We sell motors, boards and cameras to freestyle FPV pilots and want our own frame kit to go with them. It is the bare frame of a quadcopter for 5.5-inch propellers, assembled by us; the pilot adds the electronics.

1. Volume and cost: 2,000 kits a year, at a works cost of no more than 35 dollars each, hardware included.
2. Propellers: 139.7 mm in diameter, with at least 5 mm between neighbouring tips and between tips and frame.
3. Motors: four, each giving up to 18 N of thrust and turning at up to 30,000 rev/min. Bases take M3 screws on 16 x 16 or 16 x 19 mm; the shaft end needs a 6 mm hole.
4. Flight boards: two, 1.6 mm thick, with M3 holes on a 30.5 mm square and 5 mm between them. Motor vibration must be kept from the gyro.
5. Camera: 19 mm wide, high and deep, with one central M2 screw a side. The pilot sets its tilt from 0 to 45 degrees, and its height by at least 3 mm up and down when level.
6. Video aerial: an SMA socket at the rear, on a flange with two holes 12.2 mm apart. A knock on the aerial shouldn't break the socket.
7. Payload: 0.4 kg of battery and action camera on top, held by 20 mm straps, in turns of 10 g.
8. Crashes: the frame should survive a 300 N upward blow at one motor. If something does break, the pilot replaces that piece alone, with hand tools.
9. Mass: no more than 140 g with all hardware.
10. Packing: the assembled bare frame fits a tray of 250 x 210 x 42 mm.
11. Environment: outdoors, from -10 to 40 °C, in dust and wet grass.

**Design reasoning**

**Where the rotors have to be**

The propellers fix the plan. Two discs of 139.7 mm with 5 mm between them need at least 144.7 mm from motor to motor along each side; I take 146 mm. Across the aircraft the body lies between the discs. It carries 26 mm of camera standoffs and is 35.5 mm wide beside the motors, so the motors need at least 35.5 + 139.7 + 10 = 185 mm. I take 188 mm.

A square X is the obvious alternative. At 146 mm both ways the discs would cut into the body. At 188 mm both ways the frame grows to about 219 mm long, and the tray allows 210. So it is a wide X, with arms at 31 degrees from the cross axis and a motor diagonal of 238 mm.

**One piece or several**

A one-piece X needs a blank of about 222 x 176 mm, or 39,000 mm² of thick sheet. Its lengthwise fibres have to be shared between two arm directions, and one broken arm scraps it. Four separate arms, nested head to tail, take about 3,030 mm² each, or 12,100 mm² in all. The cost target and the repair demand point the same way: separate arms, clamped between two plates.

The arm is sized by the 300 N blow. Its weakest section is at the outer clamp bolt, where 11.8 mm of width less a 3.1 mm hole leaves 8.7 mm. The lever to the motor is 83.7 mm. At 6 mm thick the section modulus is 8.7 x 36 / 6 = 52 mm³, so the stress is 300 x 83.7 / 52 = 480 MPa. Aluminium 6061 would yield, and would add about 45 g. Carbon-epoxy with most of its fibres along the arm is ordered at 600 MPa in bending, so this section bears about 370 N, before the notch effect of the hole. The plain shank, 10 mm wide, bears 480 N. A 5 mm arm would bear only 260 N at the bolt, so 6 mm it is.

At 18 N the arm gives 18 x 83.7³ / (3 x 55,000 x 180) = 0.36 mm. With 40 g of motor and propeller on that stiffness it rings at about 180 Hz. That is 10,800 rev/min, which the motors pass through, so the gyro needs isolation of its own.

The arm is flat and symmetrical through its thickness, so one shape turned over serves all four corners. Its slanted root end lies on the centre line and butts against the opposite arm, so a side blow runs straight into the other arm instead of only shearing bolts.

**Two decks at two heights**

A 19 mm square camera tilted to 45 degrees is 19 x 1.414 = 26.9 mm tall. If one long deck lay on top of the arms, the frame would stand at least 16 + 26.9 + 2 + 1.7 = 46.6 mm high, and the tray is 42 mm deep. So I use the same main plate twice, pointing opposite ways. The lower one runs forward as the camera's deck and the upper one runs aft. The camera gets 28 mm, the rear bay 20 mm, and the frame is 39.7 mm high from arm screw tips to top screw heads. It also means one plate program and one spare.

The plates are 2 mm carbon-epoxy with woven plies at 0/90 and 45 degrees, because their loads come from several directions. At full thrust the two motors on one side put 2 x 18 x 94.2 = 3,390 N mm across the centre line. The plates' mid-planes are 8 mm apart, so each carries 424 N through about 80 mm², or 5 MPa. Going to 3 mm would bring the three plates from about 38 to 57 g and the frame to about 157 g, over the limit.

The top plate closes the box on eight standoffs. The payload at 10 g is 0.4 x 9.81 x 10 = 39 N. Taken as a point load midway between the inner standoffs, 76 mm apart, it gives 746 N mm on 17.8 mm of remaining width, or 63 MPa. The plate can therefore be windowed freely. Two pairs of 23 x 3 mm slots take the straps, and the nose is hollowed so that its edge lies 2 mm behind the camera's tilt axis.

**Keeping the gyro quiet**

Grommets in the boards would use up height under the nuts. Instead the posts themselves are soft-mounted. Four silicone grommets button into 6 mm holes in the upper plate, and each grips an M3 x 20 screw pushed up from below. The head, 5.7 mm across, passes through the matching hole in the lower plate, seats in a pocket in the rubber and touches no carbon. Between the grommet and a locked nut there is 8.5 mm; the boards need 1.6 + 5 + 1.6 = 8.2 mm. Silicone stays soft in the cold.

**Camera and aerial**

Fixed camera holes in side plates would give no height setting and would pass every blow to the camera. I use two TPU sleeves that grip the front standoffs. Their bore is 4.8 mm on a 5 mm knurled post, so they should slide under a thumb and stay put. The aerial's sleeve has a 4.6 mm bore, because the aerial has leverage, and it can turn on its standoff when struck. At 6,000 soft pieces a year I mould them, with 1 degree of draft. The camera mount is the same either way up, so one mould serves both sides.

**Making, buying and assembling**

All flat pieces are nested on sheet, drilled and routed. Inside corners are no tighter than 1.2 mm, so a 2 mm cutter reaches them in the plates. Screws, nuts and knurled aluminium standoffs are bought. The M3 x 8 screws have 6 mm of thread in the standoffs.

Assembly starts with the lower plate and the arms. The upper plate follows with its grommets already in, then eight M3 x 16 screws and full-height locknuts. Then come the stack screws, standoffs, soft mounts, stack nuts and top plate. The pilot takes the top plate off to fit the boards under the stack nuts. Motor wires are taped along the arms, and two slots in each main plate, under the boards, take cable ties. Carbon conducts and the router leaves square edges, so those near wires are eased by hand.

To change an arm, the pilot removes the top plate and that arm's two screws, slackens the other arm screws, and eases the root past the soft grommet. A 2 mm hexagon key and a 5.5 mm socket do it all.

**Check against the brief**

- Cost: not costed. Nested arms, one arm shape, one main plate used twice and catalogue hardware serve it. Sheet, routing, moulding, hardware and assembly have to be priced against the 35 dollars before release.
- Propellers: met. Tips are 6.2 mm apart and 6.4 mm from the body, where 5 mm is asked.
- Motors: met. The slots take both patterns, the shaft hole is 6 mm, and 18 N gives 18 x 83.7 / 52 = 29 MPa in the arm, of 600 MPa.
- Boards: they fit, with 0.3 mm to spare. A stack higher than 8.5 mm doesn't; that is the price of soft posts on 20 mm screws. Isolation is to be tested.
- Camera: met for range. Level, it moves 4.5 mm up and down, for the 3 mm needed; at 45 degrees only about 0.5 mm is left. The sleeves' grip is to be tested.
- Aerial: the flange fits; the knock is to be tested. It can also swing the aerial into a propeller's circle, so the height left under the blades has to be worked out, or the sleeve given a stop.
- Payload: met by calculation, at 63 MPa in the top plate against the sheet's 600 MPa.
- Crash: to be tested. The arm isn't shown to pass: the notch at its bolt hole and the shear between its plies there are still to be calculated, and the root widened if they use up the margin. Besides, 300 N puts about 300 x 94.5 / 10.8 = 2.6 kN on the outer of its two bolts, above the roughly 1.7 kN of preload from 1 N m, so the clamp will gape. On an M3 thread's 5.03 mm², thin locknuts would hold at most 500 MPa, or 2.5 kN, so the arm nuts are full-height ones of class 8, which hold 4.0 kN, on class 10.9 screws, which break at 4.2 kN. The test must also show that the plates bear the pull under the heads. That is 2,600 / (3.14 x 5.7 x 2) = 73 MPa of shear, to be checked first against the sheet's strength; if it is too much, washers must spread it. Replacing one arm alone is to be tried on the first kit.
- Mass: not yet sure. It is about 138 g of the 140 g allowed with carbon-epoxy at 1.55 g/cm³, but 141 g at 1.6. The sheet has to be weighed, and the plates' windows enlarged if it is heavy.
- Tray: met, 222 x 184 x 40 mm in 250 x 210 x 42 mm.
- Environment: to be tested, above all the TPU's grip in the cold. Blackened steel screws and arm nuts rust in wet grass, so they need a more protective coat.

One more weak spot is the lock of the arm screws. At M3 x 14 they would end 0.5 mm inside the nuts, so the nylon rings would grip little and thread-locker in the steel threads would have to hold them. An arm change breaks that lock, and a loose arm can drop the aircraft on someone, so these screws are M3 x 16. They pass right through the rings, and the frame stands on their tips, 1.5 mm below the nuts.

A check of the nuts' grip, new and after an arm change, still holds up the release.

design.py (build123d, millimetres) builds the pieces and their assembly, and ends with product, the parts list, where each made piece names the folder of its shop programs. Its other words: bodies: what moves as one, the first standing still; joins: how the copies of a body hold; joints: a tree, each at 0 in the pose drawn; holds_by: the pair that keeps a setting, or hand, or load; stops: copies that meet at the end of a range; order: each copy with the way it comes from, and how far; show: about six seconds of the product at work; part_of: the larger machine; carries: the load of its use; yearly: how many are made in a year; spec: the ratings, loads, sizes and flows of such a product; tools: tool points with their payload.

FILE: design.py
"""Carbon frame kit of a 5.5 inch freestyle FPV quadcopter. X runs across it and Y along it; the nose points to -Y."""
import math

from build123d import *


# Fasteners
M3, M3_PITCH = 3, 0.5
M3_CORE = M3 - M3_PITCH
M3_CLEAR = 3.1
HEAD_D, HEAD_H, HEAD_RIM, HEAD_FLAT = 5.7, 1.65, 0.25, 2.6  # ISO 7380
SOCKET_AF, SOCKET_DEPTH = 2, 1
TIP_CHAMFER = 0.35
PLATE_SCREW_L, ARM_SCREW_L, STACK_SCREW_L = 8, 16, 20
NUT_AF, NUT_H, ARM_NUT_H = 5.5, 4, 4.5  # ISO 10511 on the stack, full-height ISO 7040 on the arms
NUT_COLLAR_D, NUT_COLLAR_H, NUT_COLLAR_R, NUT_CHAMFER = 5.2, 1.6, 0.6, 0.3

# Sheet for plates and arms: matt 3K plain-weave faces; lengthwise, 55 GPa and 600 MPa in bending at least.
# An arm's shank then gives 0.4 mm at full thrust, rings at 180 Hz with its motor, and bears 480 N at the pad.
SHEET = "T700 carbon-epoxy laminate"
PLATE_LAYUP = "woven 0/90 and 45 deg plies in turn"
ARM_LAYUP = "unidirectional core, two plies in three along the arm"
LAMINATE = "phenolic laminate"  # the shop's nearest listed grade, for cutting data and mass only; the sheet to order is T700 carbon-epoxy

# Heights; the frame stands on the tips of its arm screws
PLATE_T = 2
ARM_T = 6
REAR_STANDOFF_L = 20
FRONT_STANDOFF_L = REAR_STANDOFF_L + ARM_T + PLATE_T
LOWER_Z = ARM_SCREW_L - ARM_T - 2 * PLATE_T
ARM_Z = LOWER_Z + PLATE_T
UPPER_Z = ARM_Z + ARM_T
DECK_Z = UPPER_Z + PLATE_T
TOP_Z = DECK_Z + REAR_STANDOFF_L

# Hole pattern, in the rear left quarter
STACK_PITCH = 30.5  # standard flight stack: M3 on a 30.5 square
POST = Vector(STACK_PITCH / 2, STACK_PITCH / 2)
ARM_ANGLE = 31  # from the cross axis
BOLT_PITCH = 10.8
INNER_BOLT = Vector(13.2, 24.3)
OUTER_BOLT = INNER_BOLT + Vector(BOLT_PITCH, 0).rotate(Axis.Z, ARM_ANGLE)
MID_STANDOFF = Vector(16, 38)
END_STANDOFF = Vector(13, 83.3)

# Shared by the plates. Outlines and windows are corners (x, y, radius) on the +X side.
SPINE = 3  # half its width
WINDOW_R = 2
SLOT_W = 3
EAR_R = 4
DECK_TAPER = 4
DECK_TIP = [(16.8, 86.5, EAR_R), (0, 92.5, 5)]
LONG_WINDOW = [(SPINE, 47, WINDOW_R), (13.7, 41.5, WINDOW_R), (11.5, 72.5, WINDOW_R), (SPINE, 68, WINDOW_R)]

# Main plate
LOBE_R, LOBE_BLEND = 6.2, 8
FORK_ANGLE, FORK_R = 29.5, 4
WAIST, WAIST_R = 20.5, 115  # half its width, and the radius of its hollow sides
CENTRE_HOLE_D = 10
GROMMET_HOLE_D = 6
TIE_SLOT_X, TIE_SLOT_L = 10.7, 21
TRIANGLE_WINDOW = [(SPINE, 25.5, 1.2), (16, 33.5, 1.5), (SPINE, 39.5, WINDOW_R)]
TIP_WINDOW = [(0, 74, 6), (11, 79.5, 1.2), (0, 83.5, 6)]

# Top plate
TOP_SHOULDER = (21.7, 17.5, 30)
TOP_WAIST = (19.8, 0, 100)
STRAP_SLOT_L = 23  # for 20 mm battery straps
STRAP_SLOTS = [(16.2, 10), (13.7, 61)]
MID_RAIL, REAR_RAIL = 11.5, 9  # inner edges of the rails beside the strap slots
MID_BRIDGE, REAR_BRIDGE = (5, 15), (56, 66)  # the cross bars beside them
TOP_WINDOWS = [
    [(x, -y, r) for x, y, r in LONG_WINDOW],
    [(SPINE, -39.5, WINDOW_R), (14.2, -34, WINDOW_R), (15.5, -17, WINDOW_R), (SPINE, -23, WINDOW_R)],
    [(SPINE, -16, WINDOW_R), (14.5, -10.5, WINDOW_R), (14.2, -4.5, WINDOW_R), (MID_RAIL, -2, 4),
     (MID_RAIL, MID_BRIDGE[0], 3), (SPINE, MID_BRIDGE[0], 3)],
    [(SPINE, MID_BRIDGE[1], 3), (MID_RAIL, MID_BRIDGE[1], 3), (MID_RAIL, 23, 3), (15, 25, WINDOW_R),
     (14.3, 34, WINDOW_R), (SPINE, 29, WINDOW_R)],
    [(SPINE, 36, WINDOW_R), (13.7, 41, WINDOW_R), (13.5, 46, WINDOW_R), (REAR_RAIL, 47.5, 4),
     (REAR_RAIL, REAR_BRIDGE[0], WINDOW_R), (SPINE, REAR_BRIDGE[0], WINDOW_R)],
    [(SPINE, REAR_BRIDGE[1], WINDOW_R), (REAR_RAIL, REAR_BRIDGE[1], WINDOW_R), (REAR_RAIL, 73, 3), (11.5, 75, WINDOW_R),
     (11, 79.5, WINDOW_R), (9.4, 81, 3), (8.6, 82.7, WINDOW_R), (SPINE, 84.5, WINDOW_R)],
]

# Arm; its X runs outward from the inner bolt
MOTOR_X = 94.5
ROOT_W, SHANK_W, PAD_W = 12.5, 10, 24
ROOT_TAPER, ROOT_BLEND = (7.5, 19.5), 30
ROOT_END = 14  # from the middle of the frame to the root's inner face
ROOT_GAP = 0.1  # left and right roots are pushed together in the bolts' play before tightening
ROOT_CORNER_R = 0.5
NOTCH_R, NOTCH_BLEND = 4.4, 2
PAD_FLARE, PAD_SIDE, PAD_TIP = 19.5, 10, 20.5  # from the motor's axis
PAD_R, PAD_TIP_R = 5, 6
SHAFT_HOLE_D = 6
MOTOR_CIRCLES = (16, 19)  # standard motor bases: M3 on 16 x 16 and 16 x 19

# Standoffs: the catalogue's round, knurled M3 x 5 spacers
STANDOFF_D = 5
STANDOFF_CHAMFER = 0.2
THREAD_DEPTH = 7.5
KNURL_GROOVES, KNURL_DIAMOND = 12, 2.5  # grooves of each hand, and a diamond's length
KNURL_W, KNURL_DEPTH = 0.3, 0.15
KNURL_START = 5  # degrees round to the first diamond

# Grommet; its Z = 0 is the underside of the flange
FLANGE_D, FLANGE_H = 8.6, 1.8
BOSS_D, BOSS_H = 6.3, 1.2
NECK_D = GROMMET_HOLE_D + 0.4  # squeezed in the plate
STEM_D, STEM_L = 7.2, 5.5
STEM_LEAD_IN, STEM_LEAD_L, STEM_LEAD_R = 0.7, 1.5, 2
GROMMET_BORE = M3_CORE  # grips the post down to the root of its thread
HEAD_POCKET_D, HEAD_POCKET_DEPTH = 4.8, 1.5
GROMMET_EDGE_R = 0.3
STACK_Z = DECK_Z - STEM_L + HEAD_POCKET_DEPTH
# The posts are the soft mounting, so boards go on without grommets of their own: two of 1.6, with a 5 mm spacer, fit under the nuts.
STACK_NUT_Z = STACK_Z + STACK_SCREW_L - NUT_H - M3_PITCH

DRAFT = 1
SLEEVE_D = 8.5
CAMERA_BORE = STANDOFF_D - 0.2  # grips the knurl, and slides under a thumb
VTX_BORE = STANDOFF_D - 0.4  # tighter, against the aerial's leverage
SLEEVE_LEAD = 0.4
CAMERA_W = 19  # standard micro camera, one M2 screw a side
CAMERA_PLAY = 0.2  # its screws draw the tabs in by this
CAMERA_FACE = (CAMERA_W + CAMERA_PLAY) / 2 - END_STANDOFF.X  # the flat inner side, along which the camera tilts
CAMERA_MOUNT_H = 8.5
CAMERA_PIVOT = 7  # behind the standoff
TAB_T, TAB_R, TAB_BLEND = 2.5, 3.8, 2.5
M2_CLEAR, M2_HEAD_D, M2_HEAD_DEPTH = 2.2, 4.2, 0.8
CAMERA_Z = (ARM_Z + TOP_Z) / 2
VTX_H, VTX_BODY = 11, 5.3  # height, and reach toward the ears
VTX_CORNER_R, VTX_FRONT_R, VTX_BACK_R = 1.6, 1.4, 0.8
SMA_PITCH, SMA_HOLE_D = 12.2, 2.6  # standard two-hole SMA flange
SMA_X = 8.3  # from the standoff
SMA_EAR_D, SMA_EAR_T = 6.3, 3
SMA_EAR_R, SMA_BLEND = 2.6, 0.7
VTX_Z = (DECK_Z + TOP_Z) / 2


def four(point):
    """The point in each quarter: front left, front right, rear left, rear right."""
    return [(sx * point.X, sy * point.Y) for sy in (-1, 1) for sx in (1, -1)]


def pair(x, y):
    return [(x, y), (-x, y)]


def polar(radius, angle):
    return Vector(radius, 0).rotate(Axis.Z, angle)


def tan(angle):
    return math.tan(math.radians(angle))


def both_sides(corners):
    """A half outline, closed by its mirror image about the Y axis."""
    return corners + [(-x, y, r) for x, y, r in reversed(corners) if x]


def nearest(sketch, points):
    return [sketch.vertices().sort_by_distance((*point, 0))[0] for point in points]


def rounded(corners):
    """A polygon with a radius of its own at each corner."""
    with BuildSketch() as shape:
        with BuildLine():
            Polyline([corner[:2] for corner in corners], close=True)
        make_face()
        for x, y, radius in corners:
            if radius:
                fillet(nearest(shape, [(x, y)]), radius)
    return shape.sketch


def window_pairs(windows):
    with BuildSketch() as shape:
        for corners in windows:
            add(rounded(corners))
        mirror(about=Plane.YZ)
    return shape.sketch


def on_arm(x, y):
    """A point of the frame's rear left quarter, in the arm's coordinates."""
    point = (Vector(x, y) - INNER_BOLT).rotate(Axis.Z, -ARM_ANGLE)
    return point.X, point.Y


def make_main_plate():
    """Clamps the arms in its X and runs out to a deck. Two are used, pointing opposite ways."""
    fork = Vector(OUTER_BOLT.X, -OUTER_BOLT.Y) + polar(LOBE_R, -90 - FORK_ANGLE)
    side = OUTER_BOLT.X + LOBE_R / 2
    deck = DECK_TIP[0][0] + (DECK_TIP[0][1] - OUTER_BOLT.Y) * tan(DECK_TAPER)
    corners = [(0, fork.Y + fork.X * tan(FORK_ANGLE), FORK_R), (fork.X, fork.Y, 0), (side, -OUTER_BOLT.Y, 0),
               (side, OUTER_BOLT.Y, 0), (deck, OUTER_BOLT.Y, 0), *DECK_TIP]
    with BuildPart() as plate:
        with BuildSketch() as outline:
            add(rounded(both_sides(corners)))
            with Locations(pair(WAIST + WAIST_R, 0)):
                Circle(WAIST_R, mode=Mode.SUBTRACT)
            with Locations(four(OUTER_BOLT)):
                Circle(LOBE_R)
            necks = four(OUTER_BOLT - Vector(0, LOBE_R)) + pair(OUTER_BOLT.X, OUTER_BOLT.Y + LOBE_R)
            fillet(nearest(outline, necks), LOBE_BLEND)
        extrude(amount=PLATE_T)
        with BuildSketch():
            add(window_pairs([TRIANGLE_WINDOW, LONG_WINDOW]))
            add(rounded(both_sides(TIP_WINDOW)))
            with Locations(pair(TIE_SLOT_X, 0)):
                SlotOverall(TIE_SLOT_L, SLOT_W, rotation=90)
        extrude(amount=PLATE_T, mode=Mode.SUBTRACT)
        Hole(CENTRE_HOLE_D / 2)
        with Locations(four(POST)):
            Hole(GROMMET_HOLE_D / 2)
        with Locations(four(INNER_BOLT) + four(OUTER_BOLT) + four(MID_STANDOFF)[2:] + four(END_STANDOFF)[2:]):
            Hole(M3_CLEAR / 2)
    return plate.part


def make_top_plate():
    """Closes the body and carries the battery; its nose is hollowed for the camera."""
    nose = Vector(END_STANDOFF.X, -END_STANDOFF.Y)
    ear = nose + polar(EAR_R, -DECK_TAPER)
    x, y, r = TOP_SHOULDER
    corners = [(nose.X, nose.Y, 0), (ear.X, ear.Y, 0), (x, -y, r), TOP_WAIST, TOP_SHOULDER, *DECK_TIP]
    with BuildPart() as plate:
        with BuildSketch():
            add(rounded(both_sides(corners)))
            with Locations(pair(nose.X, nose.Y)):
                Circle(EAR_R)
            with Locations((0, nose.Y)):
                Circle(nose.X - EAR_R, mode=Mode.SUBTRACT)
        extrude(amount=PLATE_T)
        with BuildSketch():
            add(window_pairs(TOP_WINDOWS))
            with Locations([place for slot in STRAP_SLOTS for place in pair(*slot)]):
                SlotOverall(STRAP_SLOT_L, SLOT_W, rotation=90)
        extrude(amount=PLATE_T, mode=Mode.SUBTRACT)
        with Locations(four(MID_STANDOFF) + four(END_STANDOFF)):
            Hole(M3_CLEAR / 2)
    return plate.part


def make_arm():
    """Its root bears on that of the opposite arm on the centre line, and is notched round the grommet."""
    point_x, point_y = on_arm(ROOT_GAP / 2, ROOT_END)
    notch_x, notch_y = on_arm(POST.X, POST.Y)
    root = [(point_x + (ROOT_W / 2 - point_y) * tan(ARM_ANGLE), ROOT_W / 2, ROOT_CORNER_R), (point_x, point_y, ROOT_CORNER_R),
            (point_x + (ROOT_W / 2 + point_y) / tan(ARM_ANGLE), -ROOT_W / 2, NOTCH_BLEND)]
    side = [(ROOT_TAPER[0], ROOT_W / 2, ROOT_BLEND), (ROOT_TAPER[1], SHANK_W / 2, ROOT_BLEND),
            (MOTOR_X - PAD_FLARE, SHANK_W / 2, PAD_R), (MOTOR_X - PAD_SIDE, PAD_W / 2, PAD_R), (MOTOR_X + PAD_SIDE, PAD_W / 2, PAD_R)]
    corners = root + [(x, -y, r) for x, y, r in side] + [(MOTOR_X + PAD_TIP, 0, PAD_TIP_R)] + side[::-1]
    small, large = MOTOR_CIRCLES
    with BuildPart() as arm:
        with BuildSketch() as outline:
            add(rounded(corners))
            with Locations((notch_x, notch_y)):
                Circle(NOTCH_R, mode=Mode.SUBTRACT)
            half_notch = math.sqrt(NOTCH_R**2 - (notch_y + ROOT_W / 2) ** 2)
            fillet(nearest(outline, [(notch_x + way * half_notch, -ROOT_W / 2) for way in (-1, 1)]), NOTCH_BLEND)
        extrude(amount=ARM_T)
        with BuildSketch():
            with Locations((MOTOR_X, 0)), PolarLocations((small + large) / 4, 4, 45):
                SlotCenterToCenter((large - small) / 2, M3_CLEAR)
        extrude(amount=ARM_T, mode=Mode.SUBTRACT)
        with Locations((MOTOR_X, 0)):
            Hole(SHAFT_HOLE_D / 2)
        with Locations((0, 0), (BOLT_PITCH, 0)):
            Hole(M3_CLEAR / 2)
    return arm.part


def standoff(length):
    """Tapped M3 at both ends, and diamond-knurled over its whole length."""
    r, spacing = STANDOFF_D / 2, 360 / KNURL_GROOVES
    with BuildPart() as post:
        Cylinder(r, length, align=(Align.CENTER, Align.CENTER, Align.MIN))
        chamfer(post.edges().filter_by(GeomType.CIRCLE), STANDOFF_CHAMFER)
        Hole(M3_CORE / 2)
        with Locations(Plane.XY.offset(length), Plane.YX):
            Hole(M3 / 2, THREAD_DEPTH)
        with BuildSketch(mode=Mode.PRIVATE) as vee:
            Polygon((r - KNURL_DEPTH, 0), (r + KNURL_DEPTH, -KNURL_W), (r + KNURL_DEPTH, KNURL_W), align=None)
        for hand in (1, -1):
            groove = Solid.extrude_linear_with_rotation(vee.face(), (0, 0, 0), (0, 0, length), hand * spacing * length / KNURL_DIAMOND)
            with PolarLocations(0, KNURL_GROOVES, start_angle=KNURL_START + hand * spacing / 8):
                add(groove, mode=Mode.SUBTRACT)
    return post.part


def make_front_standoff():
    return standoff(FRONT_STANDOFF_L)


def make_rear_standoff():
    return standoff(REAR_STANDOFF_L)


def make_grommet():
    """Buttons into the upper main plate and holds a stack screw clear of the carbon."""
    top, seat = FLANGE_H + BOSS_H, HEAD_POCKET_DEPTH - STEM_L
    section = rounded([
        (GROMMET_BORE / 2, top, GROMMET_EDGE_R), (GROMMET_BORE / 2, seat, GROMMET_EDGE_R), (HEAD_POCKET_D / 2, seat, 0), (HEAD_POCKET_D / 2, -STEM_L, 0),
        (STEM_D / 2 - STEM_LEAD_IN, -STEM_L, 0), (STEM_D / 2, STEM_LEAD_L - STEM_L, STEM_LEAD_R), (STEM_D / 2, -PLATE_T, GROMMET_EDGE_R),
        (NECK_D / 2, -PLATE_T, 0), (NECK_D / 2, 0, 0), (FLANGE_D / 2, 0, 0), (FLANGE_D / 2, FLANGE_H, GROMMET_EDGE_R),
        (BOSS_D / 2, FLANGE_H, 0), (BOSS_D / 2, top, GROMMET_EDGE_R)])
    with BuildPart() as grommet:
        with BuildSketch(Plane.XZ):
            add(section)
        revolve(axis=Axis.Z)
    return grommet.part


def sleeve_bore(diameter, height, both_ends):
    """The bore of a soft mount, with a lead-in at its lower end or at both."""
    r, z = diameter / 2, height / 2
    top = [(r, z - SLEEVE_LEAD), (r + SLEEVE_LEAD, z)] if both_ends else [(r, z)]
    with BuildPart() as bore:
        with BuildSketch(Plane.XZ):
            Polygon((0, -z), (r + SLEEVE_LEAD, -z), (r, SLEEVE_LEAD - z), *top, (0, z), align=None)
        revolve(axis=Axis.Z)
    return bore.part


def make_camera_mount():
    """A sleeve with a tab for the camera's side screw; turned over, it serves the other side."""
    with BuildPart() as mount:
        with BuildSketch() as plan:
            Circle(SLEEVE_D / 2)
            with Locations((CAMERA_FACE, 0)):
                Rectangle(SLEEVE_D, SLEEVE_D, align=(Align.MAX, Align.CENTER), mode=Mode.SUBTRACT)
                Rectangle(TAB_T, CAMERA_PIVOT + TAB_R, align=(Align.MIN, Align.MIN))
            fillet(nearest(plan, [(CAMERA_FACE, -SLEEVE_D / 2), (CAMERA_FACE + TAB_T, SLEEVE_D / 2)]), TAB_BLEND)
        extrude(amount=CAMERA_MOUNT_H / 2, dir=(0, 0, 1), taper=DRAFT)
        mirror(about=Plane.XY)
        tip = mount.edges().filter_by(Axis.X).group_by(Axis.Y)[-2]
        fillet(tip, TAB_R)
        add(sleeve_bore(CAMERA_BORE, CAMERA_MOUNT_H, both_ends=True), mode=Mode.SUBTRACT)
        with Locations(Plane.YZ.offset(CAMERA_FACE + TAB_T)), Locations((CAMERA_PIVOT, 0)):
            CounterBoreHole(M2_CLEAR / 2, M2_HEAD_D / 2, M2_HEAD_DEPTH)
    return mount.part


def make_vtx_mount():
    """A sleeve with two ears, to which the video transmitter's aerial socket is screwed."""
    r = SLEEVE_D / 2
    ears = Plane.ZX.offset(r - SMA_EAR_T)
    inner, outer = (SMA_PITCH - SMA_EAR_D) / 2, (SMA_PITCH + SMA_EAR_D) / 2
    tip, shoulder = -SMA_X - SMA_EAR_D / 2, -SMA_X + SMA_EAR_D / 2
    fork = [(0, -VTX_BODY, 0), (inner, -VTX_BODY, SMA_BLEND), (inner, tip, SMA_EAR_R), (outer, tip, SMA_EAR_R), (outer, shoulder, SMA_EAR_R),
            (VTX_H / 2, shoulder, SMA_BLEND), (VTX_H / 2, r, VTX_CORNER_R), (0, r, 0)]
    with BuildPart() as mount:
        with BuildSketch(ears):
            add(rounded(both_sides(fork)))
        extrude(amount=SMA_EAR_T)
        with BuildSketch(ears):
            with Locations((0, r)):
                RectangleRounded(VTX_H, r + VTX_BODY, VTX_CORNER_R, align=(Align.CENTER, Align.MAX))
        extrude(amount=SMA_EAR_T - SLEEVE_D, taper=DRAFT)
        fillet(mount.faces().sort_by(Axis.Y)[0].edges(), VTX_FRONT_R)
        fillet(mount.faces().sort_by(Axis.Y)[-1].edges(), VTX_BACK_R)
        with Locations(ears), Locations(pair(SMA_PITCH / 2, -SMA_X)):
            Hole(SMA_HOLE_D / 2)
        add(sleeve_bore(VTX_BORE, VTX_H, both_ends=False), mode=Mode.SUBTRACT)
    return mount.part


def make_button_screw(length):
    """ISO 7380 M3."""
    with BuildPart() as screw:
        with BuildSketch(Plane.XZ):
            with BuildLine():
                Polyline((HEAD_FLAT / 2, HEAD_H), (0, HEAD_H), (0, -length), (M3 / 2 - TIP_CHAMFER, -length), (M3 / 2, TIP_CHAMFER - length),
                         (M3 / 2, 0), (HEAD_D / 2, 0), (HEAD_D / 2, HEAD_RIM))
                RadiusArc((HEAD_FLAT / 2, HEAD_H), (HEAD_D / 2, HEAD_RIM), HEAD_D / 2)
            make_face()
        revolve(axis=Axis.Z)
        with BuildSketch(Plane.XY.offset(HEAD_H)):
            RegularPolygon(SOCKET_AF / 2, 6, major_radius=False)
        extrude(amount=-SOCKET_DEPTH, mode=Mode.SUBTRACT)
    return screw.part


def make_locknut(height):
    """M3, with a nylon ring in its collar."""
    flat, corner, shoulder = NUT_AF / 2, NUT_AF / math.sqrt(3), height - NUT_COLLAR_H
    section = rounded([(M3 / 2, 0, 0), (flat, 0, 0), (corner, NUT_CHAMFER, 0), (corner, shoulder - NUT_CHAMFER, 0),
                       (NUT_COLLAR_D / 2, shoulder, 0), (NUT_COLLAR_D / 2, height, NUT_COLLAR_R), (M3 / 2, height, 0)])
    with BuildPart() as nut:
        with BuildSketch(Plane.XZ):
            add(section)
        revolve(axis=Axis.Z)
        with BuildSketch():
            RegularPolygon(flat, 6, major_radius=False)
        extrude(amount=height, mode=Mode.INTERSECT)
    return nut.part


BOLTS = four(INNER_BOLT) + four(OUTER_BOLT)
FRONT_STANDOFFS = four(END_STANDOFF)[:2] + four(MID_STANDOFF)[:2]
REAR_STANDOFFS = four(END_STANDOFF)[2:] + four(MID_STANDOFF)[2:]
MOTORS = four(INNER_BOLT + polar(MOTOR_X, ARM_ANGLE))

if __name__ == "__main__":
    main_plate, top_plate, arm = make_main_plate(), make_top_plate(), make_arm()
    front_standoff, rear_standoff = make_front_standoff(), make_rear_standoff()
    grommet, camera_mount, vtx_mount = make_grommet(), make_camera_mount(), make_vtx_mount()
    plate_screw, arm_screw, stack_screw = map(make_button_screw, (PLATE_SCREW_L, ARM_SCREW_L, STACK_SCREW_L))
    arm_nut, stack_nut = map(make_locknut, (ARM_NUT_H, NUT_H))
    over = Rot(0, 180, 0)
    on_bolts = Pos(INNER_BOLT) * Rot(0, 0, ARM_ANGLE)
    assembly = Compound(children=[
        Location((0, 0, LOWER_Z), (0, 0, 180)) * main_plate,  # Main plate-1
        Location((0, 0, UPPER_Z)) * main_plate,  # Main plate-2
        Location((0, 0, TOP_Z)) * top_plate,  # Top plate-1
        Location((0, 0, UPPER_Z), (180, 0, 0)) * on_bolts * arm,  # Arm-1
        Location((0, 0, ARM_Z), (0, 0, 180)) * on_bolts * arm,  # Arm-2
        Location((0, 0, ARM_Z)) * on_bolts * arm,  # Arm-3
        Location((0, 0, UPPER_Z)) * over * on_bolts * arm,  # Arm-4
        *[Location((x, y, ARM_Z)) * front_standoff for x, y in FRONT_STANDOFFS],  # Front standoff
        *[Location((x, y, DECK_Z)) * rear_standoff for x, y in REAR_STANDOFFS],  # Rear standoff
        *[Location((x, y, DECK_Z)) * grommet for x, y in four(POST)],  # Grommet
        Location((*FRONT_STANDOFFS[0], CAMERA_Z)) * camera_mount,  # Camera mount-1
        Location((*FRONT_STANDOFFS[1], CAMERA_Z)) * over * camera_mount,  # Camera mount-2
        Location((*REAR_STANDOFFS[0], VTX_Z)) * vtx_mount,  # VTX mount-1
        *[Location((x, y, DECK_Z)) * arm_screw for x, y in BOLTS],  # Arm screw
        *[Location((x, y, LOWER_Z)) * over * arm_nut for x, y in BOLTS],  # Arm nut
        *[Location((x, y, STACK_Z)) * over * stack_screw for x, y in four(POST)],  # Stack screw
        *[Location((x, y, STACK_NUT_Z)) * stack_nut for x, y in four(POST)],  # Stack nut
        *[Location((x, y, LOWER_Z)) * over * plate_screw for x, y in FRONT_STANDOFFS],  # Plate screw
        *[Location((x, y, UPPER_Z)) * over * plate_screw for x, y in REAR_STANDOFFS],  # Plate screw
        *[Location((x, y, TOP_Z + PLATE_T)) * plate_screw for x, y in FRONT_STANDOFFS + REAR_STANDOFFS],  # Plate screw
    ])


def copies(name, first, last):
    return [f"{name}-{n}" for n in range(first, last + 1)]


def bought_standoff(length):
    threads = [{"male": False, "d": M3, "pitch": M3_PITCH, "from": [0, 0, z], "to": [0, 0, z + way * THREAD_DEPTH]} for z, way in ((0, 1), (length, -1))]
    return {"bought": f"round knurled aluminium standoff M{M3} x {STANDOFF_D} x {length}, female both ends", "material": "aluminium 6061-T6",
            "finish": "black anodised", "threads": threads}


UP, DOWN = [0, 0, 1], [0, 0, -1]
CAMERA_TRAVEL = (FRONT_STANDOFF_L - CAMERA_MOUNT_H) / 2
VTX_TRAVEL = (REAR_STANDOFF_L - SMA_PITCH - SMA_EAR_D) / 2
PAYLOAD_KG = 0.4  # battery and action camera
THRUST = 18  # newtons from each 2207 motor at full throttle
PULL_OUT_G = 10  # on the payload in a hard turn
CARBON = "matt #3e3e3e plastic"  # the bare matt weave, with no coat

# The kit holds no motor, camera, board or cable. It only seats the four rotor axes and the camera's tilt axis;
# what moves in the kit itself are the soft mounts, which are set by hand.
product = {
    "name": "5.5 inch FPV quadcopter frame",
    "yearly": 2000,
    "part_of": "FPV quadcopter",
    "pieces": {
        "Main plate": {"folder": "main_plate", "material": LAMINATE, "finish": CARBON},
        "Top plate": {"folder": "top_plate", "material": LAMINATE, "finish": CARBON},
        "Arm": {"folder": "arm", "material": LAMINATE, "finish": CARBON},
        "Grommet": {"folder": "grommet", "material": "silicone", "finish": "#d0201e plastic"},  # red silicone
        "Camera mount": {"folder": "camera_mount", "material": "TPU", "finish": "black plastic"},
        "VTX mount": {"folder": "vtx_mount", "material": "TPU", "finish": "black plastic"},
        "Front standoff": bought_standoff(FRONT_STANDOFF_L),
        "Rear standoff": bought_standoff(REAR_STANDOFF_L),
        "Plate screw": {"bought": f"ISO7380 M3x{PLATE_SCREW_L}", "finish": "blackened steel"},  # 0.5 N m, with removable thread-locker
        # The arm screws pass right through their nuts, so the nylon rings can grip them; a check of that grip, new and after an arm change, holds up the release.
        "Arm screw": {"bought": f"ISO7380 M3x{ARM_SCREW_L}", "finish": "blackened steel"},  # class 10.9; 1 N m
        "Stack screw": {"bought": f"ISO7380 M3x{STACK_SCREW_L}", "finish": "blackened steel"},
        "Arm nut": {"bought": "ISO7040 M3", "finish": "blackened steel",
                    "threads": [{"male": False, "d": M3, "pitch": M3_PITCH, "from": [0, 0, 0], "to": [0, 0, ARM_NUT_H]}]},  # class 8; a thin nut would strip in a crash
        "Stack nut": {"bought": "ISO10511 M3", "material": "aluminium 6061-T6", "finish": "black anodised"},  # an aluminium nut of those sizes
    },
    "bodies": {"frame": ["Main plate-1"], "left camera mount": ["Camera mount-1"], "right camera mount": ["Camera mount-2"], "aerial mount": ["VTX mount-1"]},
    "joins": [
        *[[f"Grommet-{n}", "Main plate-2", "snap"] for n in range(1, 5)],  # buttoned in: the rubber gives, not a catch
        *[[f"Stack screw-{n}", f"Grommet-{n}", "press"] for n in range(1, 5)],  # pushed in by hand, and gripped by the rubber
    ],
    "joints": [
        {"name": "camera left", "type": "turn-slide", "on": "frame", "moves": "left camera mount", "at": [*FRONT_STANDOFFS[0], CAMERA_Z], "axis": UP,
         "range": [-CAMERA_TRAVEL, CAMERA_TRAVEL], "holds_by": ["Camera mount-1", "Front standoff-1"]},
        {"name": "camera right", "type": "turn-slide", "on": "frame", "moves": "right camera mount", "at": [*FRONT_STANDOFFS[1], CAMERA_Z], "axis": UP,
         "range": [-CAMERA_TRAVEL, CAMERA_TRAVEL], "holds_by": ["Camera mount-2", "Front standoff-2"]},
        {"name": "aerial", "type": "turn-slide", "on": "frame", "moves": "aerial mount", "at": [*REAR_STANDOFFS[0], VTX_Z], "axis": UP,
         "range": [-VTX_TRAVEL, VTX_TRAVEL], "holds_by": ["VTX mount-1", "Rear standoff-1"]},
    ],
    "stops": [
        {"joint": "camera left.slide", "at": -CAMERA_TRAVEL, "between": ["Camera mount-1", "Main plate-1"]},
        {"joint": "camera left.slide", "at": CAMERA_TRAVEL, "between": ["Camera mount-1", "Top plate-1"]},
        {"joint": "camera right.slide", "at": -CAMERA_TRAVEL, "between": ["Camera mount-2", "Main plate-1"]},
        {"joint": "camera right.slide", "at": CAMERA_TRAVEL, "between": ["Camera mount-2", "Top plate-1"]},
        {"joint": "aerial.slide", "at": -VTX_TRAVEL, "between": ["VTX mount-1", "Main plate-2"]},
        {"joint": "aerial.slide", "at": VTX_TRAVEL, "between": ["VTX mount-1", "Top plate-1"]},
    ],
    "order": [
        {"put": ["Main plate-1"]},
        *[{"put": [name], "from": UP, "travel": 20} for name in copies("Arm", 1, 4)],  # their pads lie on packing until the bolts are in
        {"group": "upper deck", "steps": [{"put": ["Main plate-2"]}, {"put": copies("Grommet", 1, 4), "from": UP, "travel": 15}]},
        {"put": ["@upper deck"], "from": UP, "travel": 20},
        {"put": copies("Arm screw", 1, 8), "from": UP, "travel": 25},
        {"put": copies("Arm nut", 1, 8), "from": DOWN, "travel": 15},
        {"put": copies("Stack screw", 1, 4), "from": DOWN, "travel": 35},
        {"put": copies("Front standoff", 1, 4), "from": UP, "travel": 30},
        {"put": copies("Plate screw", 1, 4), "from": DOWN, "travel": 15},
        {"put": copies("Rear standoff", 1, 4), "from": UP, "travel": 30},
        {"put": copies("Plate screw", 5, 8), "from": DOWN, "travel": 25},
        {"put": copies("Camera mount", 1, 2), "from": UP, "travel": 30},
        {"put": ["VTX mount-1"], "from": UP, "travel": 30},
        {"put": copies("Stack nut", 1, 4), "from": UP, "travel": 15},
        {"put": ["Top plate-1"], "from": UP, "travel": 20},
        {"put": copies("Plate screw", 9, 16), "from": UP, "travel": 15},
    ],
    "show": [
        {"move": {"camera left.turn": -70, "camera right.turn": 70, "aerial.turn": -90}, "seconds": 1.3},
        {"move": {"camera left.turn": 0, "camera right.turn": 0, "aerial.turn": 0}, "seconds": 1.3},
        {"move": {"camera left.slide": 9, "camera right.slide": 9, "aerial.slide": 0.7}, "seconds": 1},
        {"move": {"camera left.slide": -9, "camera right.slide": -9, "aerial.slide": -0.7}, "seconds": 1.4},
        {"move": {"camera left.slide": 0, "camera right.slide": 0, "aerial.slide": 0}, "seconds": 1},
    ],
    "tools": [{"on": "Top plate-1", "at": [0, 0, TOP_Z + PLATE_T], "payload_kg": PAYLOAD_KG}],
    "carries": [{"on": ["Top plate-1"], "newtons": PAYLOAD_KG * 9.81 * PULL_OUT_G}],
    "spec": {
        "grams": 128,  # at the listed grade's density; about 138 in carbon-epoxy
        "mates": [["Main plate-2", f"holes {STACK_PITCH}"], *[["Arm-1", f"PCD {circle}"] for circle in MOTOR_CIRCLES]],
        "loads": [{"on": f"Arm-{n}", "newtons": THRUST, "way": UP, "at": [x, y, UPPER_Z]} for n, (x, y) in enumerate(MOTORS, 1)],
    },
}
